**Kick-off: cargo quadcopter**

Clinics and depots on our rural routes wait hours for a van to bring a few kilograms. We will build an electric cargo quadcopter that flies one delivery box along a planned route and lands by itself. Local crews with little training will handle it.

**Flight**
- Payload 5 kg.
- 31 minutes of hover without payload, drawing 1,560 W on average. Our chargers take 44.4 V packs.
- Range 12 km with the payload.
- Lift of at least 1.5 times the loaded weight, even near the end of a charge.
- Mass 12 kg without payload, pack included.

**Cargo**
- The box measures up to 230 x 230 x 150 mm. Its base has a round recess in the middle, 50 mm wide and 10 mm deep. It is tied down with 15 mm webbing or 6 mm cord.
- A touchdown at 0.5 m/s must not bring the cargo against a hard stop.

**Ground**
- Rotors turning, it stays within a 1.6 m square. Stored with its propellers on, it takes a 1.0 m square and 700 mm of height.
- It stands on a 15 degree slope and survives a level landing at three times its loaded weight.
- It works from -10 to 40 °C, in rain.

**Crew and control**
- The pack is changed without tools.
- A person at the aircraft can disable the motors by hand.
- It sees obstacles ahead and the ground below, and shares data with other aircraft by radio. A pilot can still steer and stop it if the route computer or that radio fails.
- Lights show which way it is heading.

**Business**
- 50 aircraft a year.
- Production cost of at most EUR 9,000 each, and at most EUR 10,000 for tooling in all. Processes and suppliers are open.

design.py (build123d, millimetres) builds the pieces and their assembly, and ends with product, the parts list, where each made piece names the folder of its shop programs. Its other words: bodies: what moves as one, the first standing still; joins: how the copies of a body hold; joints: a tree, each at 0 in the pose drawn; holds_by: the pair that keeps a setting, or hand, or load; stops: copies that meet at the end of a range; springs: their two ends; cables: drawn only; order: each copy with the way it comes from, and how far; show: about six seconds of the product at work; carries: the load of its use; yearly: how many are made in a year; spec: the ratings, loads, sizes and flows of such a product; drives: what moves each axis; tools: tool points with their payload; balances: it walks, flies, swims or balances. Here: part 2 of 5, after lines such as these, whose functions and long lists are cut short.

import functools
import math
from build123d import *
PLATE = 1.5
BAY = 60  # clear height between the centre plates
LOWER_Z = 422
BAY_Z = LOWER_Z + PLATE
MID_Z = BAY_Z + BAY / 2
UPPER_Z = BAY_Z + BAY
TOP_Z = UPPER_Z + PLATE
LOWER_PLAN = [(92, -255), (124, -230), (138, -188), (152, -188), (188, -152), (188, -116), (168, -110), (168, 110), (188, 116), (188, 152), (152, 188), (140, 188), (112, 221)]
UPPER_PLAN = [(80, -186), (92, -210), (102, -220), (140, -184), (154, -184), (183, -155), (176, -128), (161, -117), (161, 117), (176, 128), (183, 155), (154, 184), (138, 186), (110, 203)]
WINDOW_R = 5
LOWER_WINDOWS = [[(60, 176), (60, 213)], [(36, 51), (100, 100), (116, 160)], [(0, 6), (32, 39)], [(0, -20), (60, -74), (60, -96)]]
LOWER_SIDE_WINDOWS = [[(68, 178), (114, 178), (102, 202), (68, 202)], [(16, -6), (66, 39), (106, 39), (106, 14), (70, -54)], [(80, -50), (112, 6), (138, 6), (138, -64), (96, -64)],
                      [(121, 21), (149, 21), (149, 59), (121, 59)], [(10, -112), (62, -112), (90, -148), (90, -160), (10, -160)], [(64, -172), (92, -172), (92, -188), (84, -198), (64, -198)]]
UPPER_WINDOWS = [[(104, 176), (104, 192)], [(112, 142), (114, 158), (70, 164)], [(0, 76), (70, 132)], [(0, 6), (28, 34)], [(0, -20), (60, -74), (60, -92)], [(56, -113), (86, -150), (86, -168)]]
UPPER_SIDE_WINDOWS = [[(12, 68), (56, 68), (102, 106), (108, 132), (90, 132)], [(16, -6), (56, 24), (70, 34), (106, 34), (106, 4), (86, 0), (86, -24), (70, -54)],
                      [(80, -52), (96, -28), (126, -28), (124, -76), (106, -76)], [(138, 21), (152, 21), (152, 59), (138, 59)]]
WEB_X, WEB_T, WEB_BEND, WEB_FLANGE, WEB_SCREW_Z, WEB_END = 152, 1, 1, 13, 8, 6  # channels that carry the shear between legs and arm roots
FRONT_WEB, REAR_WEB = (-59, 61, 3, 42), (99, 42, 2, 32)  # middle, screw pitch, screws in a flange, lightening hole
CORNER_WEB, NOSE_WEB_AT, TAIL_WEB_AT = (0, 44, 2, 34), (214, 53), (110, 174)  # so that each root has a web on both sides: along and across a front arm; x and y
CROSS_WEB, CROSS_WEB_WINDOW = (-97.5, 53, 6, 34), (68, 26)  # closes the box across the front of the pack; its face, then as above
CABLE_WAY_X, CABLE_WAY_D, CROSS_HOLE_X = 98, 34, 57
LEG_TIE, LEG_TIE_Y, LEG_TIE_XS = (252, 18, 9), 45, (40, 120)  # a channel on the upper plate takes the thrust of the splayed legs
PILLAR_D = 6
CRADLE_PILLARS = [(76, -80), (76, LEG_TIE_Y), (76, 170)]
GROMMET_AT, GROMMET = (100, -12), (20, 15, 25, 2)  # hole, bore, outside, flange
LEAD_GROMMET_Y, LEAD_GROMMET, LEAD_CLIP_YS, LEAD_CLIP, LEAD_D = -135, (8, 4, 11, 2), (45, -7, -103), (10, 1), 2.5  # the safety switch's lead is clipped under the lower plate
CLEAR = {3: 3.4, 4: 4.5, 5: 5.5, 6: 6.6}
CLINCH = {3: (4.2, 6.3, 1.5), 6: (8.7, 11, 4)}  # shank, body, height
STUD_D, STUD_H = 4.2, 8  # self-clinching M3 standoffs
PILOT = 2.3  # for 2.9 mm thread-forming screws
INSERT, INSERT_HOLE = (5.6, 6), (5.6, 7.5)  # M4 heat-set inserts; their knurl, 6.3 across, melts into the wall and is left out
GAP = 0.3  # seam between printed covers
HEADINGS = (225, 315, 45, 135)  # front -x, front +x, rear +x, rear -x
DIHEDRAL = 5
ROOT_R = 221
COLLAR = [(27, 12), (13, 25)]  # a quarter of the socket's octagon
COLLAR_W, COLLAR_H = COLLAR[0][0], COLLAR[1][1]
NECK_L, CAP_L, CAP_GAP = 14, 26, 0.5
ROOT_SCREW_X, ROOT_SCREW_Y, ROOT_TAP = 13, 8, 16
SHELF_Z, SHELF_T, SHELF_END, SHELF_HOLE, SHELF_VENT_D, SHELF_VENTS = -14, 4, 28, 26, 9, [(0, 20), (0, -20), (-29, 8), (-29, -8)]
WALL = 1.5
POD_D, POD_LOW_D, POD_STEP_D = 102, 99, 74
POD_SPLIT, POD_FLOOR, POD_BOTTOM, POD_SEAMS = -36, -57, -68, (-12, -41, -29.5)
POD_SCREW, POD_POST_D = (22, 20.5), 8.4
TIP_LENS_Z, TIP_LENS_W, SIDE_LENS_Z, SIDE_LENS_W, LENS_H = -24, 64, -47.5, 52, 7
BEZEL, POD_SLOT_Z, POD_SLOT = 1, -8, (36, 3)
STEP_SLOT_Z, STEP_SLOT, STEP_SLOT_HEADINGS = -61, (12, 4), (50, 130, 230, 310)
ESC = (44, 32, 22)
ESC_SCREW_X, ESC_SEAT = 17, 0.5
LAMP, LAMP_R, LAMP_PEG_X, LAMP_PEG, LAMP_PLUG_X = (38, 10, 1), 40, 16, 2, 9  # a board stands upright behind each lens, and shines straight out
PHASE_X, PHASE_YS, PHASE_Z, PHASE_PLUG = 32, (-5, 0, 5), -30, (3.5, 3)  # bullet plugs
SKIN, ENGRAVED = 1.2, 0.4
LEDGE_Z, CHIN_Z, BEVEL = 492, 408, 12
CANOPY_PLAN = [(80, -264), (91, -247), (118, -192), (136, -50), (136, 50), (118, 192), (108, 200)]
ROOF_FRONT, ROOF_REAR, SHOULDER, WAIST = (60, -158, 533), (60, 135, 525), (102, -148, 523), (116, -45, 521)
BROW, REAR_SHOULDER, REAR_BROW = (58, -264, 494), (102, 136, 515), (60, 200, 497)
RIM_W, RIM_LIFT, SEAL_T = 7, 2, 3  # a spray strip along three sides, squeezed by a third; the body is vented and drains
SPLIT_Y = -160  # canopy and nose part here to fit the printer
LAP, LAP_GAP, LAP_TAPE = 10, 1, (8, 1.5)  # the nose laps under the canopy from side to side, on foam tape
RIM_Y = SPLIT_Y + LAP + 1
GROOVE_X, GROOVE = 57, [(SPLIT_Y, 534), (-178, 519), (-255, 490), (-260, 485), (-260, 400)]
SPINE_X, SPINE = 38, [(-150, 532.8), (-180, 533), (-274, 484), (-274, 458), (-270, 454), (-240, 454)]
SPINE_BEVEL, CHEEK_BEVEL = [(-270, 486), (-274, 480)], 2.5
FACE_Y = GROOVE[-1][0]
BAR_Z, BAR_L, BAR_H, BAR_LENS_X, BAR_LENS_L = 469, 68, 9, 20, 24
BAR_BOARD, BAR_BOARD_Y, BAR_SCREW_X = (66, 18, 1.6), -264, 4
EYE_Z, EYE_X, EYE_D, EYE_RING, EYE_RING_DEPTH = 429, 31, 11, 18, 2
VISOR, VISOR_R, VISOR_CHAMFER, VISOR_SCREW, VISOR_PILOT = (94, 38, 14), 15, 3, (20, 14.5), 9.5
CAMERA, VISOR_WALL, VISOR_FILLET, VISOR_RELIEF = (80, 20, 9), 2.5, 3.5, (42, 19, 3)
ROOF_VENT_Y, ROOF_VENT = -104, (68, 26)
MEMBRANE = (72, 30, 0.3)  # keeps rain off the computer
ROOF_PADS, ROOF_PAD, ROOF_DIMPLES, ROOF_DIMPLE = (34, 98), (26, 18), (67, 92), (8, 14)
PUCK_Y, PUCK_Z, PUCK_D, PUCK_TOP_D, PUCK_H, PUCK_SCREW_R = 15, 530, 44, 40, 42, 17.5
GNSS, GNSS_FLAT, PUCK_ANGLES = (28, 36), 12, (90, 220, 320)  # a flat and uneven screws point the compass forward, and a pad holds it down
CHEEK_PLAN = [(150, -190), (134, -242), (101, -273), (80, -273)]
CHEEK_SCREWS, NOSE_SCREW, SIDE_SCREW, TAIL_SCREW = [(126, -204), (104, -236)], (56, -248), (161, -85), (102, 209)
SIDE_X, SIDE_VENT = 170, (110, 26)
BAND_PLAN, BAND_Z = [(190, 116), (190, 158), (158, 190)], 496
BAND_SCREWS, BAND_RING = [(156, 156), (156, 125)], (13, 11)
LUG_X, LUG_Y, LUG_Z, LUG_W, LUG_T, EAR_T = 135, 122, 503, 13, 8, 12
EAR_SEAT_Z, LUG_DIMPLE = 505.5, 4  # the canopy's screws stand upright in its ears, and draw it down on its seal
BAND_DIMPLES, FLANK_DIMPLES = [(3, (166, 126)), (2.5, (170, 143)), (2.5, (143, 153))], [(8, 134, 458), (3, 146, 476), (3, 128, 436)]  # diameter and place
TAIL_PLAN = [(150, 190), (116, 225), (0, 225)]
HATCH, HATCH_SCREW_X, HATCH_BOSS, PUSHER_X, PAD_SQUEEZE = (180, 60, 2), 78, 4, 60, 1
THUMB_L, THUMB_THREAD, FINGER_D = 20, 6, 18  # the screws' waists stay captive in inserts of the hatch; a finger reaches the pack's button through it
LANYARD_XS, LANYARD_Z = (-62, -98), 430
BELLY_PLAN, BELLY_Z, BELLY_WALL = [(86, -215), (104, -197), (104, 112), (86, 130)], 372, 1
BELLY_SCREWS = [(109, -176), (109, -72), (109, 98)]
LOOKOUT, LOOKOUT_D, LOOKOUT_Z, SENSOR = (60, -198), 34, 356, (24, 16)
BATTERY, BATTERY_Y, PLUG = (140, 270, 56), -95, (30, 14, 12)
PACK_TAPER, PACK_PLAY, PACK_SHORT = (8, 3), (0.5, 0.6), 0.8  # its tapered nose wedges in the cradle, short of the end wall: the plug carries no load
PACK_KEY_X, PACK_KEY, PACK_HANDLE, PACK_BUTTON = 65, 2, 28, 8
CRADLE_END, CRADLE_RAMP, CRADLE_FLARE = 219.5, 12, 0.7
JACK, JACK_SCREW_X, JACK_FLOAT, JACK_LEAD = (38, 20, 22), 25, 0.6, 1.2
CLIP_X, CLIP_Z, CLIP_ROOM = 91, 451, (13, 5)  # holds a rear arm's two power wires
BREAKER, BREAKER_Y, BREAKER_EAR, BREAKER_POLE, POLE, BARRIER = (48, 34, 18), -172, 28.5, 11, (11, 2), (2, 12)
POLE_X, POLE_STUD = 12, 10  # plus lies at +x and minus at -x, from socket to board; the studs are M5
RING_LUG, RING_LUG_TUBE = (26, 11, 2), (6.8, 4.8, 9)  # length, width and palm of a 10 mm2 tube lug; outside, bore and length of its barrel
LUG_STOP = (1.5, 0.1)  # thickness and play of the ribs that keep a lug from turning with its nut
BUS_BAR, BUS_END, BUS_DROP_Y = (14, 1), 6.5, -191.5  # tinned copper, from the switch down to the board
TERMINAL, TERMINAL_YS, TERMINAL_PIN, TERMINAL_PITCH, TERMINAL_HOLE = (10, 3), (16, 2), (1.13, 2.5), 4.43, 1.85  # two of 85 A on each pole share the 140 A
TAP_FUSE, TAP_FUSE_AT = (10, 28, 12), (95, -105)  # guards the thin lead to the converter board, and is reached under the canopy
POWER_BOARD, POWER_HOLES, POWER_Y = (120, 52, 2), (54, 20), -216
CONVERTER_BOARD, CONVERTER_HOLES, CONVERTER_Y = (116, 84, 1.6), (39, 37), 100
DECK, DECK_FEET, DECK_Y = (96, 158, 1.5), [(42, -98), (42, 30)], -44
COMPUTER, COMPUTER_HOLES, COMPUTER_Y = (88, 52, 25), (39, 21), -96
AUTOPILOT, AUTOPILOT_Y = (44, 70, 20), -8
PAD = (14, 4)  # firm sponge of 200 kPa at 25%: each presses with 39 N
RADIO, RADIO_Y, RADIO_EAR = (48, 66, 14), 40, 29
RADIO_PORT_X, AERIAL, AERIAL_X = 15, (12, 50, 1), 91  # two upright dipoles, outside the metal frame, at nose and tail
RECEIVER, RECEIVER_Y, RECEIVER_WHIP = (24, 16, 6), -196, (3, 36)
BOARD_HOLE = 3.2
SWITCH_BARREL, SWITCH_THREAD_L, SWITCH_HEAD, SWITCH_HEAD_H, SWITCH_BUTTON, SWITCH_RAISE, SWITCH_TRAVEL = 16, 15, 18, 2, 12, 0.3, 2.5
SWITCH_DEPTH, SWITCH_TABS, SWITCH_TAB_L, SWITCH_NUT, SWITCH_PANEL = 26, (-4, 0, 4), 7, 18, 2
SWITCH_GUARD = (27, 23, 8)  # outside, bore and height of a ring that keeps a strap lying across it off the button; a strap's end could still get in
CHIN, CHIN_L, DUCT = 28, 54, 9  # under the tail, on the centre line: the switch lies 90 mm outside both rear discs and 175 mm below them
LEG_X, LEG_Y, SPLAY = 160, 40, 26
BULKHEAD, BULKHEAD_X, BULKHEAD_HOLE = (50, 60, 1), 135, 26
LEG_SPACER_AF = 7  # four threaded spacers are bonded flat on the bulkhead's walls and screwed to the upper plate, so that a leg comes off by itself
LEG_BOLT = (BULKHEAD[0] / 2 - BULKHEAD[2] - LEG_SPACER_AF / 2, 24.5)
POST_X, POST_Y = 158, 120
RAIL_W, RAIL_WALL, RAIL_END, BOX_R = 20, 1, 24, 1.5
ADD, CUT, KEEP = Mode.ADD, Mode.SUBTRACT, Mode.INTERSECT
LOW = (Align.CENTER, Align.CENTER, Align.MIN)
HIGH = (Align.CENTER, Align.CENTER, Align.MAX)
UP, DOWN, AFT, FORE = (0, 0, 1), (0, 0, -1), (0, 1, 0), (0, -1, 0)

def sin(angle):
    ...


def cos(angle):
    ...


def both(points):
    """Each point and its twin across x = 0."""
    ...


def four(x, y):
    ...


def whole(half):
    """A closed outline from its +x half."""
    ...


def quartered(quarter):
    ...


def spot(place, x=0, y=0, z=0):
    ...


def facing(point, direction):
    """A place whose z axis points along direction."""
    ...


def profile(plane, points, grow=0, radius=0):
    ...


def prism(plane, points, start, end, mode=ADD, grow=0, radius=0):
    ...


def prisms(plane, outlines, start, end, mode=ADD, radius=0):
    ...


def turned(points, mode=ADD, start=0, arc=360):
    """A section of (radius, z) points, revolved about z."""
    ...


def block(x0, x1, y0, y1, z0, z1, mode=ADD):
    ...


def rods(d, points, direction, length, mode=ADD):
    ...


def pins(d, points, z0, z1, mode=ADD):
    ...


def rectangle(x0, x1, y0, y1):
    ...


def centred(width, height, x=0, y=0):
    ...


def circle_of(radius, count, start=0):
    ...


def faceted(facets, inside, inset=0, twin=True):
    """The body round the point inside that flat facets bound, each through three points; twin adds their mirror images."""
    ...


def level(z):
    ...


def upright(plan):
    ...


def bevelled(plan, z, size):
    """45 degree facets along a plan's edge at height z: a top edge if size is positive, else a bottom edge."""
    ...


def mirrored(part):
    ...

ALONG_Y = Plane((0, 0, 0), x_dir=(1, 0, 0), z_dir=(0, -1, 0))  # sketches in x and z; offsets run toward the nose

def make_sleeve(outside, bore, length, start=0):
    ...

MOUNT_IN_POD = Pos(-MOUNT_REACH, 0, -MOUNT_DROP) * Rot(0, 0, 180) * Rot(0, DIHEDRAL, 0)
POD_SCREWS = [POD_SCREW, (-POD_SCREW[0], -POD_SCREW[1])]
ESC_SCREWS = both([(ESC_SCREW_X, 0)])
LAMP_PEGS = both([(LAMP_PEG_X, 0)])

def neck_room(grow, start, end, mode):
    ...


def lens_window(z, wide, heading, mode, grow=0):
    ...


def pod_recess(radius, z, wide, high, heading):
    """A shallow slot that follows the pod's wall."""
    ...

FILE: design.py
def make_pod_base():
    r, step = POD_LOW_D / 2, POD_STEP_D / 2
    with BuildPart() as base:
        turned([(0, POD_BOTTOM), (step - 3, POD_BOTTOM), (step, POD_BOTTOM + 3), (step, POD_FLOOR), (r - 3, POD_FLOOR), (r, POD_FLOOR + 3), (r, POD_SEAMS[1] - 0.5), (r - 0.5, POD_SEAMS[1]),
                (r, POD_SEAMS[1] + 0.5), (r, POD_SPLIT - 0.1), (r - 0.5, POD_SPLIT - 0.1), (r - 0.5, POD_SPLIT + 3), (0, POD_SPLIT + 3)])
        chin = Plane(MOUNT_IN_POD * Plane.YZ.location)
        prism(chin, whole([(15, -27.2), (25.5, -17.5), (25.5, -15)]), -30, 9)
        turned([(0, POD_BOTTOM + WALL), (step - 3.6, POD_BOTTOM + WALL), (step - WALL, POD_BOTTOM + 3.6), (step - WALL, POD_FLOOR + WALL), (r - 3.6, POD_FLOOR + WALL), (r - WALL, POD_FLOOR + 3.6),
                (r - WALL, POD_SPLIT + 3), (0, POD_SPLIT + 3)], CUT)
        neck_room(0.4, -24, NECK_L, CUT)
        block(-r - 5, -30, -COLLAR_W - 0.4, COLLAR_W + 0.4, POD_SPLIT - 6, 0, CUT)
        for heading in (90, 270):
            lens_window(SIDE_LENS_Z, SIDE_LENS_W, heading, CUT)
            pod_recess(r, SIDE_LENS_Z, SIDE_LENS_W + 2 * BEZEL, LENS_H + 2 * BEZEL, heading)
        for heading in STEP_SLOT_HEADINGS:
            pod_recess(step, STEP_SLOT_Z, *STEP_SLOT, heading)
        pins(POD_POST_D, POD_SCREWS, POD_BOTTOM + 0.5, SHELF_Z - SHELF_T)
        pins(6, POD_SCREWS, POD_BOTTOM, SHELF_Z - SHELF_T - 2, CUT)
        pins(CLEAR[3], POD_SCREWS, POD_BOTTOM, SHELF_Z, CUT)
        with Locations(MOUNT_IN_POD):
            for side in (1, -1):
                rods(1.6, [(x, side * 21.5, -23.3) for x in (2.5, 5.5)], (0, -side * 0.68, 0.73), 1.6, CUT)
        pins(7, [(0, 0), *circle_of(14, 6)], POD_BOTTOM, POD_BOTTOM + WALL, CUT)  # cooling air and drain
    return base.part


def pod_lens(radius, z, wide):
    arc = 2 * math.degrees(math.asin((wide / 2 + 1.5) / (radius - WALL)))
    with BuildPart() as lens:
        turned(rectangle(radius - WALL - 0.02, radius, z - LENS_H, z + LENS_H))
        lens_window(z, wide, 0, KEEP, -0.15)
        turned(rectangle(radius - WALL - 1.2, radius - WALL - 0.02, z - LENS_H / 2 - 0.5, z + LENS_H / 2 + 2), ADD, -arc / 2, arc)
        posts = [(LAMP_R, y, z) for y, _ in LAMP_PEGS]
        rods(LAMP_PEG + 1.6, posts, (1, 0, 0), math.sqrt((radius - WALL) ** 2 - LAMP_PEG_X ** 2) - LAMP_R)
        rods(LAMP_PEG, posts, (-1, 0, 0), LAMP[2] + 1)
    return lens.part


def make_tip_lens():
    return pod_lens(POD_D / 2, TIP_LENS_Z, TIP_LENS_W)


def make_side_lens():
    return pod_lens(POD_LOW_D / 2, SIDE_LENS_Z, SIDE_LENS_W)


def make_speed_controller():
    long, wide, high = ESC
    with BuildPart() as case:
        prism(Plane.XY, centred(long, wide), -high, 0, radius=3)
        for y in (-12, -8, 8, 12):
            block(-long / 2 + 4, long / 2 - 4, y - 1, y + 1, -high, -high + 2, CUT)
        pins(CLEAR[3], ESC_SCREWS, -high, 0, CUT)
        pins(6.2, ESC_SCREWS, -high, ESC_SEAT - high, CUT)
        rods(PHASE_PLUG[0], [(long / 2, y, PHASE_Z - SHELF_Z + SHELF_T) for y in PHASE_YS], (-1, 0, 0), PHASE_PLUG[1], CUT)
    return case.part


def make_lamp_board():
    with BuildPart() as board:
        prism(Plane.XY, centred(*LAMP[:2]), 0, LAMP[2], radius=2)
        pins(LAMP_PEG + 0.2, LAMP_PEGS, 0, LAMP[2], CUT)
    return board.part


# Centre frame
def web_layout(web):
    """A web's length, where its screws lie along it, and its lightening holes."""
    _, pitch, count, hole = web
    screws = [(k - (count - 1) / 2) * pitch for k in range(count)]
    holes = [(hole, both([(CROSS_HOLE_X, 0)])), (CABLE_WAY_D + 1, both([(CABLE_WAY_X, 0)]))] if web is CROSS_WEB else [(hole, [(x + pitch / 2, 0) for x in screws[:-1]])]
    return (count - 1) * pitch + 2 * WEB_END, screws, holes


def standing(x, y, heading):
    """A web's place: its back stands at x, y, and its flanges point along the heading."""
    return Location(Plane((x, y, MID_Z), x_dir=(-sin(heading), cos(heading), 0), z_dir=(cos(heading), sin(heading), 0)))


WEBS = {"Front web": (FRONT_WEB, [standing(side * WEB_X, FRONT_WEB[0], 90 + 90 * side) for side in (1, -1)]),
        "Rear web": (REAR_WEB, [standing(side * WEB_X, REAR_WEB[0], 90 + 90 * side) for side in (1, -1)]),
        "Cross web": (CROSS_WEB, [standing(0, CROSS_WEB[0], 270)]),
        "Corner web": (CORNER_WEB, [*[standing(*spot(Rot(0, 0, h), NOSE_WEB_AT[0], side * NOSE_WEB_AT[1])[:2], h) for h, side in zip(HEADINGS, (1, -1))],
                                    *[standing(x, y, 270) for x, y in both([TAIL_WEB_AT])]])}
WEB_SCREWS = [spot(place, x, 0, WEB_SCREW_Z)[:2] for web, places in WEBS.values() for place in places for x in web_layout(web)[1]]
ROOT_SCREWS = [spot(Rot(0, 0, h), ROOT_R + x, y)[:2] for h in HEADINGS for x, y in four(ROOT_SCREW_X, ROOT_SCREW_Y)]
POSTS = [(POST_X * math.copysign(1, cos(h)), POST_Y * math.copysign(1, sin(h))) for h in HEADINGS]
PILLARS = both(CRADLE_PILLARS)
LEG_BOLTS = [(side * BULKHEAD_X + x, LEG_Y + y) for side in (1, -1) for x, y in four(*LEG_BOLT)]
LEG_TIE_SCREWS = both([(x, LEG_TIE_Y) for x in LEG_TIE_XS])
CANOPY_SCREWS = four(LUG_X, LUG_Y + LUG_T + GAP + EAR_T / 2)
BREAKER_STUDS = both([(BREAKER_EAR, BREAKER_Y)])
SIDE_SCREWS = [SIDE_SCREW, (SIDE_SCREW[0], -SIDE_SCREW[1])]
SHELL_SCREWS = both([*CHEEK_SCREWS, NOSE_SCREW, *SIDE_SCREWS, TAIL_SCREW])
BAND_NUTS = [p for x, y in BAND_SCREWS for p in four(x, y)]
POWER_STUDS = [(x, POWER_Y + y) for x, y in four(*POWER_HOLES)]
CONVERTER_STUDS = [(x, CONVERTER_Y + y) for x, y in four(*CONVERTER_HOLES)]
DECK_STUDS = both(DECK_FEET)
COMPUTER_STUDS = [(x, COMPUTER_Y + y) for x, y in four(*COMPUTER_HOLES)]
DECK_Z = UPPER_Z + STUD_H
LOWER_PRESSED = [(CLINCH[6][0], POSTS), (CLINCH[3][0], both(BELLY_SCREWS)), (STUD_D, POWER_STUDS + BREAKER_STUDS)]
UPPER_PRESSED = [(CLINCH[3][0], BAND_NUTS + CANOPY_SCREWS), (STUD_D, CONVERTER_STUDS + DECK_STUDS)]
DECK_PRESSED = [(STUD_D, COMPUTER_STUDS)]


def flat_plate(plan, windows, holes, thickness, radius=4):
    with BuildPart() as plate:
        prism(Plane.XY, plan, 0, thickness, radius=radius)
        if windows:
            prisms(Plane.XY, windows, 0, thickness, CUT, WINDOW_R)
        for d, points in holes:
            pins(d, points, 0, thickness, CUT)
    return plate.part


def paired(windows):
    return [[(side * x, y) for x, y in window] for window in windows for side in (1, -1)]


def make_lower_plate():
    holes = [(CLEAR[4], ROOT_SCREWS + LEG_BOLTS), (CLEAR[3], PILLARS + WEB_SCREWS + SHELL_SCREWS), (LEAD_GROMMET[0], [(0, LEAD_GROMMET_Y)]), *LOWER_PRESSED]
    return flat_plate(whole(LOWER_PLAN), [*map(whole, LOWER_WINDOWS), *paired(LOWER_SIDE_WINDOWS)], holes, PLATE)


def make_upper_plate():
    holes = [(CLEAR[4], ROOT_SCREWS + LEG_BOLTS), (CLEAR[3], PILLARS + WEB_SCREWS + LEG_TIE_SCREWS), (GROMMET[0], both([GROMMET_AT])), *UPPER_PRESSED]
    return flat_plate(whole(UPPER_PLAN), [*map(whole, UPPER_WINDOWS), *paired(UPPER_SIDE_WINDOWS)], holes, PLATE)


def make_deck():
    windows = [rectangle(-32, 32, COMPUTER_Y - 22, COMPUTER_Y + 50), rectangle(-7, 7, AUTOPILOT_Y - 32, AUTOPILOT_Y + 36), *paired([rectangle(24, 42, AUTOPILOT_Y - 32, AUTOPILOT_Y + 30)])]
    return flat_plate(centred(*DECK[:2], 0, DECK_Y), windows, [(CLEAR[3], DECK_STUDS), *DECK_PRESSED], DECK[2])


BULKHEAD_WALLS = [((u * BULKHEAD[0] / 2, v * BULKHEAD[1] / 2, BAY / 2), (-u, -v, 0)) for u, v in ((1, 0), (-1, 0), (0, 1), (0, -1))]


def make_bulkhead():
    wide, long, wall = BULKHEAD
    with BuildPart() as bulkhead:
        with BuildSketch():
            RectangleRounded(wide, long, BOX_R)
            RectangleRounded(wide - 2 * wall, long - 2 * wall, BOX_R - wall, mode=CUT)
        extrude(amount=BAY)
        for start, direction in BULKHEAD_WALLS:
            rods(BULKHEAD_HOLE, [start], direction, wall, CUT)
    return bulkhead.part


def make_leg_spacer():
    with BuildPart() as spacer:
        with BuildSketch():
            RegularPolygon(LEG_SPACER_AF / 2, 6, major_radius=False, rotation=30)
            Circle(2, mode=CUT)
        extrude(amount=BAY)
    return spacer.part


def web_windows(web):
    return [centred(*CROSS_WEB_WINDOW)] if web is CROSS_WEB else []


def channel(length, wide, flange, holes):
    """Adds a folded channel along x, with its back on z = 0."""
    with BuildSketch(Plane.YZ) as section:
        with Locations((0, flange)):
            RectangleRounded(wide, 2 * flange, WEB_BEND + WEB_T)
            RectangleRounded(wide - 2 * WEB_T, 2 * (flange - WEB_T), WEB_BEND, mode=CUT)
        split(bisect_by=Plane.XZ.offset(-flange), keep=Keep.TOP)
    extrude(section.sketch, amount=length / 2, both=True)
    for d, points in holes:
        pins(d, points, 0, WEB_T, CUT)


def shear_web(web):
    length, screws, holes = web_layout(web)
    with BuildPart() as folded:
        channel(length, BAY, WEB_FLANGE, holes)
        for window in web_windows(web):
            prism(Plane.XY, window, 0, WEB_T, CUT, radius=WINDOW_R)
        rods(CLINCH[3][0], [(x, -BAY / 2, WEB_SCREW_Z) for x in screws], AFT, BAY, CUT)
    return folded.part


def make_front_web():
    return shear_web(FRONT_WEB)


def make_rear_web():
    return shear_web(REAR_WEB)


def make_corner_web():
    return shear_web(CORNER_WEB)


def make_cross_web():
    return shear_web(CROSS_WEB)


LEG_TIE_HOLES = [(CLINCH[3][0], both([(x, 0) for x in LEG_TIE_XS])), (CLEAR[3], both([(CRADLE_PILLARS[1][0], 0)]))]


def make_leg_tie():
    with BuildPart() as tie:
        channel(*LEG_TIE, LEG_TIE_HOLES)
    return tie.part


TAIL_Y = TAIL_PLAN[-1][1]
HATCH_ANCHORS = both([(HATCH_SCREW_X, TAIL_Y - HATCH_BOSS, MID_Z)])
JACK_SCREWS = both([(JACK_SCREW_X, BATTERY_Y - 11, MID_Z)])
BREAKER_Z, POWER_TOP = LOWER_Z + STUD_H, LOWER_Z + STUD_H + POWER_BOARD[2]
BREAKER_POLES, POLE_Z, TERMINAL_Z = four(POLE_X, BREAKER_POLE), BREAKER_Z + BREAKER[2] + POLE[1], POWER_TOP + TERMINAL[1]
INLETS, TERMINALS = both([(POLE_X, BREAKER_Y + BREAKER_POLE)]), both([(POLE_X, POWER_Y + y) for y in TERMINAL_YS])
BUS_HOLES = [BREAKER_Y - BREAKER_POLE, *[POWER_Y + y for y in TERMINAL_YS]]
PACK_Z = BAY_Z + WALL + BATTERY[2] / 2
CABLE_WAYS = both([(CABLE_WAY_X, CROSS_WEB[0] + 2, MID_Z)])


def insert_holes(points, direction):
    rods(INSERT_HOLE[0], points, direction, INSERT_HOLE[1], CUT)


def pack_section(y, grow=0):
    return profile(ALONG_Y.offset(-y), centred(BATTERY[0], BATTERY[2], 0, PACK_Z), grow)


def make_cradle():
    x, floor, roof = BATTERY[0] / 2 + PACK_PLAY[0], BAY_Z + WALL, BAY_Z + WALL + BATTERY[2] + PACK_PLAY[1]
    (taper, narrower), end, ramp = PACK_TAPER, BATTERY_Y - PACK_SHORT, CRADLE_END - CRADLE_RAMP
    seat, tunnel = BATTERY_Y + taper, rectangle(-x, x, floor, roof)
    with BuildPart() as cradle:
        block(-x - WALL, x + WALL, end - WALL, CRADLE_END, BAY_Z, UPPER_Z)
        pins(PILLAR_D + 3.4, both(CRADLE_PILLARS), BAY_Z, UPPER_Z)
        rods(7, HATCH_ANCHORS, FORE, TAIL_Y - HATCH_BOSS - CRADLE_PILLARS[-1][1])  # the hatch pulls on the pillars, not on the tail
        rods(10, HATCH_ANCHORS, FORE, 11)
        for u, y in both(CRADLE_PILLARS[1:2]):
            clip_x, (wide, high) = math.copysign(CLIP_X, u), CLIP_ROOM
            block(u, math.copysign(CLIP_X + wide / 2 + 2, u), y - 1.5, y + 1.5, CLIP_Z - high / 2 - 2, CLIP_Z + high / 2 + 2)
            prism(ALONG_Y, centred(wide, high, clip_x, CLIP_Z), -y - 1.5, -y + 1.5, CUT, radius=2)
            block(clip_x - 1.7, clip_x + 1.7, y - 1.5, y + 1.5, CLIP_Z, CLIP_Z + high, CUT)
        block(-CABLE_WAY_X, CABLE_WAY_X, end - WALL, end, MID_Z - 8, MID_Z + 8)
        rods(CABLE_WAY_D, CABLE_WAYS, FORE, 6)  # keep the arms' cables off the cross web's edge
        rods(CABLE_WAY_D - 2, CABLE_WAYS, FORE, 6, CUT)
        pins(PILLAR_D + GAP, both(CRADLE_PILLARS), BAY_Z, UPPER_Z, CUT)
        loft([pack_section(end, -narrower * (1 + PACK_SHORT / taper)), pack_section(seat)], mode=CUT)
        prism(ALONG_Y, tunnel, -CRADLE_END, -seat, CUT)
        loft([profile(ALONG_Y.offset(-ramp), tunnel), profile(ALONG_Y.offset(-CRADLE_END), tunnel, CRADLE_FLARE)], mode=CUT)
        block(-x + 10, x - 10, seat, CRADLE_END, BAY_Z, UPPER_Z, CUT)
        block(PACK_KEY_X - PACK_KEY / 2, PACK_KEY_X + PACK_KEY / 2, seat, CRADLE_END, BAY_Z + 0.5, floor + PACK_KEY)  # an upturned pack stops at the mouth
        posts = [y for _, y in CRADLE_PILLARS]
        bays = [(start, stop) for a, b in zip(posts, posts[1:]) for start, stop in ((a + 7, (a + b) / 2 - 2), ((a + b) / 2 + 2, b - 7))]
        prisms(Plane.YZ, [rectangle(*bay, MID_Z - 24, MID_Z + 24) for bay in bays], -x - WALL, x + WALL, CUT, 8)
        prisms(Plane.YZ, [rectangle(posts[-1] + 7, ramp, MID_Z + side * 7, MID_Z + side * 24) for side in (1, -1)], -x - WALL, x + WALL, CUT, 6)
        prisms(ALONG_Y, [centred(26, 36, u, MID_Z) for u in (48, -48)], -end, WALL - end, CUT, 8)
        insert_holes(HATCH_ANCHORS, FORE)
        rods(8, JACK_SCREWS, AFT, 9)
        rods(PILOT, JACK_SCREWS, AFT, 8, CUT)
        prism(ALONG_Y, centred(JACK[0] + 0.6, JACK[1] + 0.6, 0, MID_Z), -end, WALL - end, CUT)
    return cradle.part


def make_battery():
    (wide, long, high), (taper, narrower) = BATTERY, PACK_TAPER
    section = centred(wide, high, 0, high / 2)
    with BuildPart() as pack:
        loft([profile(ALONG_Y, section, -narrower, 3), profile(ALONG_Y.offset(-taper), section, 0, 3)])
        prism(ALONG_Y, section, -long, -taper, radius=3)
        prism(Plane.XY, whole([(36, long), (30, long + PACK_HANDLE)]), high / 2 - 5, high / 2 + 5)
        prism(Plane.XY, whole([(28, long), (24, long + PACK_HANDLE - 8)]), 0, high, CUT)
        rods(PACK_BUTTON, [(0, long + PACK_HANDLE, high / 2)], AFT, 1)  # switches the whole aircraft on and off
        block(PACK_KEY_X - PACK_KEY / 2 - 0.7, PACK_KEY_X + PACK_KEY / 2 + 0.7, 0, long, 0, PACK_KEY + 0.5, CUT)
        prism(ALONG_Y, centred(*PLUG[:2], 0, BAY / 2 - WALL), 0, PLUG[2], radius=4)
    return pack.part

def make_battery_jack():
    with BuildPart() as jack:
        prism(ALONG_Y, centred(*JACK[:2]), PACK_SHORT, JACK[2], radius=4)
        prism(ALONG_Y, centred(2 * JACK_SCREW_X + 10, 12), 11, 13.5, radius=4)
        prism(ALONG_Y, centred(*PLUG[:2]), 0, PLUG[2] + 1, CUT, grow=JACK_FLOAT)
        loft([profile(ALONG_Y.offset(PACK_SHORT + y), centred(*PLUG[:2]), JACK_FLOAT + grow) for y, grow in ((0, JACK_LEAD), (2 * JACK_LEAD, 0))], mode=CUT)
        rods(6.4, both([(POLE_X, 0, 0)]), FORE, JACK[2], CUT)
        rods(CLEAR[3], both([(JACK_SCREW_X, 0, 0)]), FORE, JACK[2], CUT)
    return jack.part


def make_breaker():
    wide, long, high = BREAKER
    with BuildPart() as breaker:
        prism(Plane.XY, centred(wide, long), 0, high, radius=3)
        prism(Plane.XY, centred(2 * BREAKER_EAR + 10, 12), 0, 2, radius=3)
        pins(CLEAR[3], both([(BREAKER_EAR, 0)]), 0, 2, CUT)
        block(-BARRIER[0] / 2, BARRIER[0] / 2, -long / 2, long / 2, high, high + BARRIER[1])
        pins(POLE[0], BREAKER_POLES, high, high + POLE[1])
        for x, _ in both([(POLE_X + side * (RING_LUG[1] / 2 + LUG_STOP[1] + LUG_STOP[0] / 2), 0) for side in (1, -1)]):
            block(x - LUG_STOP[0] / 2, x + LUG_STOP[0] / 2, BREAKER_POLE, long / 2, high, high + POLE[1] + RING_LUG[2])
        pins(5, BREAKER_POLES, high + POLE[1], high + POLE[1] + POLE_STUD)
    return breaker.part


def make_ring_lug():
    (long, wide, palm), (tube, bore, barrel) = RING_LUG, RING_LUG_TUBE
    end = long - wide / 2
    with BuildPart() as lug:
        pins(wide, [(0, 0)], 0, palm)
        block(-wide / 2, wide / 2, 0, wide / 2 + 0.1, 0, palm)
        loft([profile(ALONG_Y.offset(-wide / 2), centred(wide, palm, 0, palm / 2), radius=0.4), profile(ALONG_Y.offset(barrel - end), centred(tube, tube, 0, tube / 2), radius=tube / 2 - 0.02)])
        rods(tube, [(0, end, tube / 2)], FORE, barrel)
        rods(bore, [(0, end, tube / 2)], FORE, barrel, CUT)
        pins(5.3, [(0, 0)], 0, palm, CUT)
    return lug.part


def make_bus_bar():
    """Drawn where it lies between switch and board, about x = 0."""
    (wide, thick), start, end = BUS_BAR, BUS_HOLES[0] + BUS_END, BUS_HOLES[-1] - BUS_END
    with BuildPart() as bar:
        with BuildSketch(Plane.YZ) as side:
            Polygon((start, POLE_Z), (start, POLE_Z + thick), (BUS_DROP_Y - thick, POLE_Z + thick), (BUS_DROP_Y - thick, TERMINAL_Z + thick), (end, TERMINAL_Z + thick), (end, TERMINAL_Z),
                    (BUS_DROP_Y, TERMINAL_Z), (BUS_DROP_Y, POLE_Z), align=None)
            for y, z, radius in ((BUS_DROP_Y, POLE_Z, thick), (BUS_DROP_Y - thick, TERMINAL_Z + thick, thick), (BUS_DROP_Y - thick, POLE_Z + thick, 2 * thick), (BUS_DROP_Y, TERMINAL_Z, 2 * thick)):
                fillet(side.vertices().sort_by_distance((y, z, 0))[0], radius)
        extrude(amount=wide / 2, both=True)
        pins(CLEAR[5], [(0, y) for y in BUS_HOLES], TERMINAL_Z, POLE_Z + thick, CUT)
    return bar.part


def terminal_pins(centres):
    return [(x + u * TERMINAL_PITCH, y + v * TERMINAL_PITCH) for x, y in centres for u in (-1, 0, 1) for v in (-1, 0, 1)]


def make_terminal():
    (wide, high), (pin, long) = TERMINAL, TERMINAL_PIN
    with BuildPart() as terminal:
        prism(Plane.XY, centred(wide, wide), 0, high)
        pins(5, [(0, 0)], high, high + POLE_STUD - 2)
        with BuildSketch(), Locations(*terminal_pins([(0, 0)])):
            Rectangle(pin, pin)
        extrude(amount=-long)
    return terminal.part


def make_tap_fuse():
    wide, long, high = TAP_FUSE
    with BuildPart() as holder:
        prism(Plane.XY, centred(wide, long), 0, high - 3, radius=2)
        prism(Plane.XY, centred(wide - 4, long - 14), high - 3, high, radius=1)
    return holder.part


def bare_board(size, holes, pin_holes=()):
    with BuildPart() as board:
        prism(Plane.XY, centred(*size[:2]), 0, size[2], radius=3)
        pins(BOARD_HOLE, holes, 0, size[2], CUT)
        if pin_holes:
            pins(TERMINAL_HOLE, pin_holes, 0, size[2], CUT)
    return board.part


def make_power_board():
    return bare_board(POWER_BOARD, four(*POWER_HOLES), terminal_pins(both([(POLE_X, y) for y in TERMINAL_YS])))


def make_converter_board():
    return bare_board(CONVERTER_BOARD, four(*CONVERTER_HOLES))


BAR_SCREWS = both([(BAR_SCREW_X, 0)])


def make_bar_board():
    return bare_board(BAR_BOARD, BAR_SCREWS)


def make_computer():
    wide, long, high = COMPUTER
    with BuildPart() as computer:
        prism(Plane.XY, centred(wide, long), 0, 1.6, radius=3)
        pins(BOARD_HOLE, four(*COMPUTER_HOLES), 0, 1.6, CUT)
        block(-32, 32, -21, 21, 1.6, high - 9)
        for y in range(-18, 19, 4):
            block(-32, 32, y - 1.2, y + 1.2, 9, high, CUT)
        prism(Plane.XY, centred(40, 40), high - 9, high, radius=4)
        turned(rectangle(9, 18.5, high - 7, high), CUT)
        with Locations((0, 0, high - 4)):
            with PolarLocations(13, 7):
                Box(9, 7, 0.8, rotation=(30, 0, 0))
        for side in (1, -1):
            block(side * 34, side * wide / 2, -14, 14, 1.6, 9)
    return computer.part


def make_autopilot():
    wide, long, high = AUTOPILOT
    with BuildPart() as case:
        prism(Plane.XY, centred(wide, long), 0, high - 6, radius=4)
        prism(Plane.XY, centred(38, 38), high - 6, high, radius=3)
        for y in (-28, 28):
            for x in (-12, 0, 12):
                block(x - 4.5, x + 4.5, y - 2, y + 2, high - 9, high, CUT)
    return case.part


def make_pad(wide, high):
    with BuildPart() as pad:
        prism(Plane.XY, centred(wide, wide), 0, high, radius=2)
    return pad.part


RADIO_EARS = both([(RADIO_EAR, 0)])


def make_radio():
    wide, long, high = RADIO
    with BuildPart() as radio:
        prism(Plane.XY, centred(wide, long), 0, high, radius=3)
        prism(Plane.XY, centred(2 * RADIO_EAR + 10, 12), 0, 2, radius=3)
        pins(CLEAR[3], RADIO_EARS, 0, 2, CUT)
        for x in range(-18, 19, 6):
            block(x - 1.5, x + 1.5, -long / 2, long / 2, high - 3, high, CUT)
        for end in (1, -1):
            rods(6, [(-end * RADIO_PORT_X, end * long / 2, 6)], (0, end, 0), 6)  # antenna sockets
    return radio.part


def make_aerial():
    with BuildPart() as aerial:
        prism(Plane.XY, centred(*AERIAL[:2]), 0, AERIAL[2], radius=1)
    return aerial.part


def make_receiver():
    wide, long, high = RECEIVER
    with BuildPart() as receiver:
        prism(Plane.XY, centred(wide, long), 0, high, radius=2)
        pins(RECEIVER_WHIP[0], [(0, 4 - long / 2)], high, high + RECEIVER_WHIP[1])
    return receiver.part


def make_camera():
    wide, high, deep = CAMERA
    with BuildPart() as camera:
        prism(Plane.XY, centred(wide, high), 0, deep, radius=5)
        pins(EYE_D - 0.4, both([(EYE_X, 0)]), deep, VISOR[2] - 0.5)
        pins(6, both([(EYE_X, 0)]), VISOR[2] - 2, VISOR[2], CUT)
    return camera.part


def make_down_sensor():
    with BuildPart() as sensor:
        turned([(0, 0), (7, 0), (7, -1), (9, -1), (9, SKIN), (SENSOR[0] / 2, SKIN), (SENSOR[0] / 2, SENSOR[1]), (0, SENSOR[1])])
    return sensor.part


def make_gnss():
    with BuildPart() as antenna:
        turned([(0, 0), (GNSS[0] / 2, 0), (GNSS[0] / 2, 10), (11, 12), (11, GNSS[1]), (0, GNSS[1])])
        block(-GNSS[0], GNSS[0], -GNSS[0], -GNSS_FLAT, 0, GNSS[1], CUT)
    return antenna.part


def make_switch():
    with BuildPart() as body:
        Cylinder(SWITCH_HEAD / 2, SWITCH_HEAD_H, align=LOW)
        chamfer(body.edges().sort_by(Axis.Z)[-1], 0.8)
        Cylinder(SWITCH_BARREL / 2, SWITCH_THREAD_L, align=HIGH)
        Cylinder(SWITCH_BARREL / 2 - 1, SWITCH_DEPTH, align=HIGH)
        with Locations(*[(x, 0, -SWITCH_DEPTH) for x in SWITCH_TABS]):
            Box(0.5, 2.8, SWITCH_TAB_L, align=HIGH)
        rods(1.2, [(x - 0.5, 0, 2 - SWITCH_DEPTH - SWITCH_TAB_L) for x in SWITCH_TABS], (1, 0, 0), 1, CUT)
        pins(SWITCH_BUTTON + 0.2, [(0, 0)], SWITCH_HEAD_H - 2.6 - SWITCH_TRAVEL, SWITCH_HEAD_H, CUT)
    return body.part


def make_switch_button():
    with BuildPart() as button:
        pins(SWITCH_BUTTON, [(0, 0)], SWITCH_HEAD_H - 2.5, SWITCH_HEAD_H + SWITCH_RAISE)
        fillet(button.edges().sort_by(Axis.Z)[-1], 0.25)
    return button.part


def make_switch_nut():
    with BuildPart() as nut:
        with BuildSketch(Plane.XY.offset(-SWITCH_PANEL)):
            RegularPolygon(SWITCH_NUT / 2, 6, major_radius=False)
            Circle(SWITCH_BARREL / 2 + 0.04, mode=CUT)
        extrude(amount=-3)
    return nut.part


# Shells, drawn where they sit on the aircraft
CENTRE = (0, 0, 470)
RIM_LEVEL = TOP_Z + RIM_LIFT
VISOR_SCREWS = both([VISOR_SCREW])
PUCK_SCREWS = [(PUCK_SCREW_R * cos(angle), PUCK_SCREW_R * sin(angle)) for angle in PUCK_ANGLES]
PUCK_CEILING = GNSS[1] + PAD[1] - PAD_SQUEEZE


def roof_height(y):
    return ROOF_FRONT[2] + (y - ROOF_FRONT[1]) * (ROOF_REAR[2] - ROOF_FRONT[2]) / (ROOF_REAR[1] - ROOF_FRONT[1])


ROOF = Plane((0, 0, roof_height(0)), x_dir=(1, 0, 0), z_dir=(0, roof_height(0) - roof_height(1), 1))


@functools.cache
def bare_hull(inset):
    foot = [(x, y, LEDGE_Z) for x, y in CANOPY_PLAN]
    twin = lambda p: (-p[0], *p[1:])
    facets = [*upright([(0, BROW[1]), *CANOPY_PLAN, (0, REAR_BROW[1])]), level(CHIN_Z), *bevelled([(0, BROW[1]), CANOPY_PLAN[0]], CHIN_Z, -10),
              [ROOF_FRONT, ROOF_REAR, twin(ROOF_FRONT)], [ROOF_FRONT, ROOF_REAR, SHOULDER], [foot[3], foot[4], WAIST], [foot[2], foot[3], SHOULDER],
              [foot[4], foot[5], (SHOULDER[0], -SHOULDER[1], SHOULDER[2])], [foot[1], foot[2], SHOULDER], [ROOF_FRONT, SHOULDER, BROW],
              [ROOF_REAR, REAR_BROW, twin(ROOF_REAR)], [ROOF_REAR, REAR_SHOULDER, REAR_BROW]]
    return faceted(facets, CENTRE, inset)


@functools.cache
def hull(inset):
    """Canopy and nose as one faceted body, with its two grooves and the spine between them."""
    ridge = [[(0, *a), (0, *b), (1, *a)] for a, b in (*zip(SPINE, SPINE[1:]), SPINE_BEVEL)]
    edges = [[(SPINE_X - 3, *a), (SPINE_X - 3, *b), (SPINE_X, a[0] + dy, a[1] + dz)] for a, b, dy, dz in ((SPINE[1], SPINE[2], 1.4, -2.7), (SPINE[2], SPINE[3], 3, 0))]
    with BuildPart() as body:
        add(bare_hull(inset))
        prism(Plane.YZ, [(SPLIT_Y, 545), *GROOVE, (-290, 400), (-290, 545)], -GROOVE_X - inset, GROOVE_X + inset, CUT, grow=inset)
        add(faceted([*ridge, *edges, *upright([(SPINE_X, 0), (SPINE_X, 1)]), *upright([(0, SPLIT_Y), (1, SPLIT_Y)])], (0, -230, 480), inset))
    return body.part


def arch(outside, inset, y0, y1, z):
    """A band across the roof, between a body and the hull's inset, from z up."""
    with BuildPart(mode=Mode.PRIVATE) as band:
        add(outside)
        block(-150, 150, y0, y1, z, 540, KEEP)
        add(bare_hull(inset), mode=CUT)
    return band.part


def make_lap_tape():
    wide, thick = LAP_TAPE
    with BuildPart() as tape:
        add(arch(bare_hull(SKIN + LAP_GAP - thick), SKIN + LAP_GAP, SPLIT_Y + 1, SPLIT_Y + 1 + wide, RIM_LEVEL))
    return tape.part


def canopy_room(z):
    """Clears a cover from the canopy's wall, above z."""
    prism(Plane.XY, whole(CANOPY_PLAN), z, 540, CUT, grow=GAP)


def make_canopy():
    with BuildPart() as canopy:
        add(hull(0))
        for _, y in CANOPY_SCREWS[::2]:
            prism(Plane.YZ, centred(EAR_T, LUG_W, y, LUG_Z), -LUG_X - LUG_W / 2, LUG_X + LUG_W / 2, radius=2)
        pins(8, CANOPY_SCREWS, BAND_Z, LUG_Z)
        add(hull(SKIN), mode=CUT)
        block(-150, 150, SPLIT_Y + GAP, 210, RIM_LEVEL, 540, KEEP)
        add(rim(RIM_LEVEL, SKIN))
        pins(CLEAR[3] + 0.4, CANOPY_SCREWS, BAND_Z, EAR_SEAT_Z, CUT)
        pins(7, CANOPY_SCREWS, EAR_SEAT_Z, LUG_Z + LUG_W, CUT)
        for x, y in CANOPY_SCREWS:
            rods(LUG_DIMPLE, [(x, y + math.copysign(EAR_T / 2, y), LUG_Z)], (0, -y, 0), 1.2, CUT)
        pins(PUCK_D + 6, [(0, PUCK_Y)], roof_height(PUCK_Y) - 2.5, PUCK_Z)
        pins(CLEAR[3], [(x, PUCK_Y + y) for x, y in PUCK_SCREWS], 520, PUCK_Z, CUT)
        pins(12, [(0, PUCK_Y)], 520, PUCK_Z, CUT)
        with Locations(ROOF):
            block(-ROOF_VENT[0] / 2, ROOF_VENT[0] / 2, ROOF_VENT_Y - ROOF_VENT[1] / 2, ROOF_VENT_Y + ROOF_VENT[1] / 2, -ENGRAVED, 1, CUT)
            with Locations((0, ROOF_VENT_Y, 0)):
                with GridLocations(ROOF_VENT[0] / 2 - 1.5, 8, 2, 3):
                    Box(ROOF_VENT[0] / 2 - 4.5, 4, 6, mode=CUT)
            for side in (1, -1):
                block(side * (GROOVE_X - 1.2), side * GROOVE_X, SPLIT_Y, 122, -ENGRAVED, 1, CUT)
            block(-GROOVE_X, GROOVE_X, 120.8, 122, -ENGRAVED, 1, CUT)
        prisms(ROOF, [centred(*ROOF_PAD, x, y) for x, y in both([ROOF_PADS])], -ENGRAVED, 1, CUT, 8)
        for side in (1, -1):
            slope = Plane(ROOF_REAR, z_dir=(Vector(SHOULDER) - Vector(ROOF_FRONT)).cross(Vector(ROOF_REAR) - Vector(ROOF_FRONT)))
            x, y = ROOF_DIMPLES
            z = ROOF_REAR[2] - slope.z_dir.dot(Vector(x - ROOF_REAR[0], y - ROOF_REAR[1], 0)) / slope.z_dir.Z
            facet = Plane((side * x, y, z), x_dir=(slope.z_dir.Z, 0, -side * slope.z_dir.X), z_dir=(side * slope.z_dir.X, slope.z_dir.Y, slope.z_dir.Z))
            prism(facet, centred(*ROOF_DIMPLE), -ENGRAVED, 1, CUT, radius=3.5)
    return canopy.part


def rim(z, thickness):
    with BuildPart() as frame:
        prism(Plane.XY, whole(CANOPY_PLAN), z, z + thickness, grow=-0.5)
        prism(Plane.XY, whole(CANOPY_PLAN), z, z + thickness, CUT, grow=-RIM_W)
        block(-150, 150, -280, RIM_Y, z, z + thickness, CUT)
    return frame.part


def make_membrane():
    return flat_plate(centred(*MEMBRANE[:2]), [], [], MEMBRANE[2])


def make_seal():
    return rim(0, SEAL_T)


def plate_bosses(points, toward):
    """Screw bosses that stand on the lower plate, each tied to its wall by a web."""
    for (x, y), (u, v) in zip(points, toward):
        with Locations(Pos(x, y, 0) * Rot(0, 0, math.degrees(math.atan2(v, u)))):
            block(0, math.hypot(u, v), -3.5, 3.5, BAY_Z, BAY_Z + 11)
    pins(8, points, BAY_Z, BAY_Z + 11)
    pins(PILOT, points, BAY_Z, BAY_Z + 11, CUT)


def make_nose():
    x = CANOPY_PLAN[0][0]
    with BuildPart() as nose:
        add(hull(0))
        add(hull(SKIN), mode=CUT)
        block(-150, 150, SPLIT_Y, 210, CHIN_Z, 540, CUT)
        for side in (1, -1):
            block(side * x, side * 150, -280, 0, CHIN_Z, TOP_Z + GAP, CUT)
        block(-x, x, -246, 0, CHIN_Z, TOP_Z + GAP, CUT)
        lap = SKIN + LAP_GAP
        add(arch(hull(SKIN / 2), lap + SKIN, SPLIT_Y - 2, SPLIT_Y - 0.5, TOP_Z + GAP))
        add(arch(bare_hull(lap), lap + SKIN, SPLIT_Y - 1, SPLIT_Y + LAP, TOP_Z + GAP))
        plate_bosses(both([NOSE_SCREW]), [(0, FACE_Y + 0.6 - NOSE_SCREW[1])] * 2)
        pins(8, both([NOSE_SCREW]), CHIN_Z, LOWER_Z, CUT)
        front = SPINE[2][0]
        prism(ALONG_Y, centred(BAR_L, BAR_H, 0, BAR_Z), -front - ENGRAVED, -front, CUT, radius=3)
        for lens_x in (BAR_LENS_X, -BAR_LENS_X):
            prism(ALONG_Y, centred(BAR_LENS_L, BAR_H - 3, lens_x, BAR_Z), -front - SKIN, -front, CUT, radius=2)
        rods(7, [(u, front + 1, BAR_Z) for u, _ in BAR_SCREWS], AFT, BAR_BOARD_Y - front - 1)
        rods(PILOT, [(u, BAR_BOARD_Y, BAR_Z) for u, _ in BAR_SCREWS], FORE, 8.5, CUT)
        block(-0.5, 0.5, front, front + 2 * ENGRAVED, BAR_Z - 1.5, BAR_Z + 1.5, CUT)
        rods(CLEAR[3], [(u, FACE_Y, EYE_Z + v) for u, v in VISOR_SCREWS], AFT, SKIN, CUT)
        rods(9, [(0, FACE_Y, EYE_Z + 3)], AFT, SKIN, CUT)
    return nose.part


def make_bar_lens():
    with BuildPart() as lens:
        prism(Plane.XY, centred(BAR_LENS_L - GAP, BAR_H - 3 - GAP), 0, SKIN, radius=2)
        prism(Plane.XY, centred(BAR_LENS_L + 0.6, BAR_H + 1), -1.2, 0, radius=2)
    return lens.part


def visor_outline():
    return profile(Plane.XY, centred(*VISOR[:2]), radius=VISOR_R)


def camera_room():
    with BuildSketch() as room:
        RectangleRounded(VISOR[0] - 2 * VISOR_WALL, VISOR[1] - 2 * VISOR_WALL, VISOR_R - VISOR_WALL)
        with Locations(*VISOR_SCREWS):
            Circle(VISOR_SCREW[1] - CAMERA[1] / 2 - GAP, mode=CUT)
        fillet(room.vertices().filter_by(lambda v: min(math.dist((v.X, v.Y), p) for p in VISOR_SCREWS) < 5 and v.Y > VISOR_SCREW[1] + 1), VISOR_FILLET)
    return room.sketch


def make_visor():
    deep = VISOR[2]
    with BuildPart() as visor:
        extrude(visor_outline(), amount=deep)
        chamfer(visor.edges().group_by(Axis.Z)[-1], VISOR_CHAMFER)
        extrude(camera_room(), amount=CAMERA[2], mode=CUT)
        prism(Plane.XY, centred(*VISOR_RELIEF[:2]), CAMERA[2], CAMERA[2] + VISOR_RELIEF[2], CUT, radius=VISOR_FILLET)
        pins(EYE_D, both([(EYE_X, 0)]), 0, deep, CUT)
        pins(EYE_RING, both([(EYE_X, 0)]), deep - EYE_RING_DEPTH, deep, CUT)
        pins(PILOT, VISOR_SCREWS, 0, VISOR_PILOT, CUT)
    return visor.part


@functools.cache
def make_cheek_left():
    root, knee, front, inner = CHEEK_PLAN
    facets = [*upright(CHEEK_PLAN), *upright([(inner[0] + GAP, 0), (inner[0] + GAP, 1)]), *upright([(0, -170), (1, -170)]), level(LEDGE_Z), level(CHIN_Z), *bevelled(CHEEK_PLAN, LEDGE_Z, BEVEL),
              *bevelled(CHEEK_PLAN[1:], CHIN_Z, -10), [(*root, 434), (*knee, CHIN_Z + 10), (root[0] - 10, root[1], 416)],
              *upright([(inner[0] + GAP + CHEEK_BEVEL, inner[1]), (inner[0] + GAP, inner[1] + CHEEK_BEVEL)])]
    with BuildPart() as cheek:
        add(faceted(facets, (100, -230, 450), 0, False))
        add(faceted(facets, (100, -230, 450), SKIN, False), mode=CUT)
        block(70, 170, root[1] - GAP, -160, CHIN_Z, LEDGE_Z, CUT)
        block(70, inner[0] + GAP + SKIN, BROW[1] + 2, -160, CHIN_Z, LEDGE_Z, CUT)
        canopy_room(TOP_Z - 2)
        prism(Plane.XY, [(70, -180), (136, -180), (120, -232), (97, -252), (70, -252)], CHIN_Z, LOWER_Z - 3, CUT)
        plate_bosses(CHEEK_SCREWS, [(16.5, -5), (17, -17.5)])
        block(inner[0] + 8, inner[0] + 9, inner[1], inner[1] + ENGRAVED, CHIN_Z, LEDGE_Z, CUT)
        block(front[0] - 2.5, front[0] - 1.7, inner[1], inner[1] + ENGRAVED, CHIN_Z + 12, LEDGE_Z - BEVEL - 2, CUT)
    return cheek.part


def make_cheek_right():
    return mirrored(make_cheek_left())


def make_side_panel():
    half, slope = BAND_PLAN[0][1] - GAP, SKIN * 0.41
    with BuildPart() as panel:
        prism(ALONG_Y, [(120, LEDGE_Z), (SIDE_X - BEVEL, LEDGE_Z), (SIDE_X, LEDGE_Z - BEVEL), (SIDE_X, LOWER_Z), (SIDE_X - SKIN, LOWER_Z), (SIDE_X - SKIN, LEDGE_Z - BEVEL - slope),
                        (SIDE_X - BEVEL - slope, LEDGE_Z - SKIN), (120, LEDGE_Z - SKIN)], -half, half)
        block(160, SIDE_X, -half, half, LOWER_Z, BAY_Z, CUT)
        canopy_room(TOP_Z)
        plate_bosses(SIDE_SCREWS, [(SIDE_X - 0.6 - SIDE_SCREW[0], 0)] * 2)
        prism(Plane.YZ, centred(*SIDE_VENT, 0, MID_Z), SIDE_X - ENGRAVED, SIDE_X, CUT, radius=3)
        prisms(Plane.YZ, [rectangle(end * 2, end * (SIDE_VENT[0] / 2 - 5), MID_Z + z - 1.2, MID_Z + z + 1.2) for z in (-7, 0, 7) for end in (1, -1)], SIDE_X - SKIN, SIDE_X, CUT)
    return panel.part


@functools.cache
def make_root_cover_a():
    (x, start), _, (_, end) = BAND_PLAN
    facets = [*upright([(0, start), *BAND_PLAN, (0, end)]), *upright([(100, 0), (100, 1)]), level(BAND_Z), level(400), *bevelled(BAND_PLAN, BAND_Z, BEVEL),
              [(x, start + 3, 0), (x - 3, start, 0), (x, start + 3, 1)]]
    with BuildPart() as cover:
        add(faceted(facets, (150, 150, 450), 0, False))
        add(faceted(facets, (150, 150, 450), SKIN, False), mode=CUT)
        block(90, 200, 100, 200, 400, BAY_Z, CUT)
        block(90, SIDE_X - 5, 100, 130, BAY_Z, TOP_Z + 4, CUT)
        block(90, 152, 170, 200, BAY_Z, TOP_Z + 4, CUT)
        with Locations(Rot(0, 0, 45)):
            block(ROOT_R, ROOT_R + 50, -COLLAR_W - 0.5, COLLAR_W + 0.5, BAY_Z, MID_Z + 15, CUT)
        prism(Plane(Rot(0, 0, 45) * Pos(ROOT_R, 0, MID_Z) * Rot(0, -DIHEDRAL, 0) * Plane.YZ.location), quartered(COLLAR), 10, 50, CUT, grow=0.5)
        prism(ALONG_Y, centred(LUG_W, 2 * (LUG_Z - BAND_Z + 0.5), LUG_X, LUG_Z - 1), -LUG_Y - LUG_T, -LUG_Y, radius=2)
        pins(8, CANOPY_SCREWS[:1], TOP_Z, BAND_Z - 1)
        canopy_room(400)
        rods(LUG_DIMPLE, [(LUG_X, LUG_Y, LUG_Z)], AFT, 3, CUT)
        pins(CLEAR[3] + 0.4, CANOPY_SCREWS[:1], TOP_Z, BAND_Z, CUT)
        for d, place in BAND_DIMPLES:
            pins(d, [place], BAND_Z - ENGRAVED, BAND_Z, CUT)
        for d, y, z in FLANK_DIMPLES:
            rods(d, [(x, y, z)], (-1, 0, 0), ENGRAVED, CUT)
        pins(10, BAND_SCREWS, TOP_Z, BAND_Z - 1)
        with Locations(Pos(*BAND_SCREWS[0], 0)):
            add(make_sleeve(*BAND_RING, ENGRAVED, BAND_Z - ENGRAVED), mode=CUT)
        pins(7, BAND_SCREWS, TOP_Z + 6.5, BAND_Z, CUT)
        pins(CLEAR[3], BAND_SCREWS, TOP_Z, BAND_Z, CUT)
    return cover.part


def make_root_cover_b():
    return mirrored(make_root_cover_a())


SWITCH_Z = LOWER_Z - GAP - CHIN / 2
SWITCH_AT = facing((0, TAIL_Y, SWITCH_Z), AFT)
DUCT_Z = LOWER_Z - GAP - DUCT / 2
TAIL_CORNER = Plane(((-TAIL_PLAN[0][0] - TAIL_PLAN[1][0]) / 2, (TAIL_PLAN[0][1] + TAIL_Y) / 2, MID_Z), x_dir=(TAIL_PLAN[1][0] - TAIL_PLAN[0][0], TAIL_PLAN[0][1] - TAIL_Y, 0),
                    z_dir=(TAIL_Y - TAIL_PLAN[0][1], TAIL_PLAN[1][0] - TAIL_PLAN[0][0], 0))
HATCH_FACE, THUMB_Y = TAIL_Y + HATCH[2], TAIL_Y - HATCH_BOSS - INSERT[1] + THUMB_L
LANYARD_EYES = [(LANYARD_XS[0], HATCH_FACE + 2.5, LANYARD_Z), (LANYARD_XS[1], TAIL_Y + 2.5, LANYARD_Z)]
HATCH_SCREWS = both([(HATCH_SCREW_X, TAIL_Y, MID_Z)])
HATCHWAY = centred(BATTERY[0] + 2, BATTERY[2] + PACK_PLAY[1] + 1, 0, PACK_Z + PACK_PLAY[1] / 2)  # smaller all round than the cradle's flared mouth


def lanyard_eye(x, y, z):
    block(x - 2.5, x + 2.5, y - 3, y + 2.5, z - 1.5, z + 1.5)
    pins(2, [(x, y)], z - 1.5, z + 1.5, CUT)


def make_tail():
    facets = [*upright(TAIL_PLAN), *upright([(0, 170), (1, 170)]), level(LEDGE_Z), level(400), *bevelled(TAIL_PLAN, LEDGE_Z, 8)]
    with BuildPart() as tail:
        add(faceted(facets, (0, 200, 450)))
        add(faceted(facets, (0, 200, 450), SKIN), mode=CUT)
        block(-170, 170, TAIL_PLAN[0][1] + GAP, TAIL_Y, LOWER_Z - 2, LEDGE_Z, KEEP)
        canopy_room(TOP_Z)
        plate_bosses(both([TAIL_SCREW]), [(0, TAIL_Y - 0.6 - TAIL_SCREW[1])] * 2)
        rods(10, HATCH_SCREWS, FORE, HATCH_BOSS)
        rods(5, HATCH_SCREWS, FORE, HATCH_BOSS, CUT)
        prism(ALONG_Y, HATCHWAY, -TAIL_Y, -TAIL_Y + 4, CUT, radius=2)
        top = LOWER_Z - GAP
        block(-CHIN / 2, CHIN / 2, TAIL_Y - CHIN_L, TAIL_Y, top - CHIN, top)
        block(-DUCT / 2, DUCT / 2, BELLY_PLAN[-1][1] + GAP, TAIL_Y - CHIN_L, top - DUCT, top)
        block(SKIN - CHIN / 2, CHIN / 2 - SKIN, TAIL_Y - CHIN_L + SKIN, TAIL_Y - SWITCH_PANEL, top - CHIN + SKIN, top, CUT)
        block(SKIN - DUCT / 2, DUCT / 2 - SKIN, BELLY_PLAN[-1][1], TAIL_Y - CHIN_L + SKIN, top - DUCT + SKIN, top, CUT)
        pins(3, [(0, TAIL_Y - CHIN_L + 5)], top - CHIN, SWITCH_Z, CUT)  # drain
        rods(SWITCH_BARREL + 0.2, [spot(SWITCH_AT)], FORE, SWITCH_PANEL, CUT)
        rods(SWITCH_GUARD[0], [spot(SWITCH_AT)], AFT, SWITCH_GUARD[2])
        rods(SWITCH_GUARD[1], [spot(SWITCH_AT)], AFT, SWITCH_GUARD[2], CUT)
        lanyard_eye(*LANYARD_EYES[1])
    return tail.part


PUSHERS = both([(PUSHER_X, BATTERY_Y + BATTERY[1] + PAD[1] - PAD_SQUEEZE, MID_Z)])


def make_hatch():
    """Its two pushers hold the pack in its tapered seat with 78 N, through pads that take up the pack's tolerance."""
    half = PAD[0] / 2
    with BuildPart() as hatch:
        prism(ALONG_Y, centred(*HATCH[:2], 0, MID_Z), -TAIL_Y - HATCH[2], -TAIL_Y, radius=8)
        prism(ALONG_Y, HATCHWAY, -TAIL_Y, -TAIL_Y + 4, grow=-0.5, radius=2)
        prism(ALONG_Y, HATCHWAY, -TAIL_Y, -TAIL_Y + 4, CUT, grow=-2)
        block(0.5 - BATTERY[0] / 2, BATTERY[0] / 2 - 0.5, TAIL_Y - 14, TAIL_Y, MID_Z - WALL / 2, MID_Z + WALL / 2)
        for x, y, z in PUSHERS:
            block(x - half, x + half, y, y + WALL, z - half, z + half)
            block(x - half, x + half, y, TAIL_Y, z - WALL / 2, z + WALL / 2)
            block(x - WALL / 2, x + WALL / 2, y, TAIL_Y, z - half, z + half)
        finger, depth = [(0, HATCH_FACE, PACK_Z)], HATCH_FACE - BATTERY_Y - BATTERY[1] - PACK_HANDLE - 2
        rods(FINGER_D + 2, finger, FORE, depth)
        rods(FINGER_D, finger, FORE, depth, CUT)
        rods(10, HATCH_SCREWS, AFT, THUMB_Y - TAIL_Y)
        rods(INSERT_HOLE[0], HATCH_SCREWS, AFT, THUMB_Y - TAIL_Y, CUT)
        lanyard_eye(*LANYARD_EYES[0])
    return hatch.part
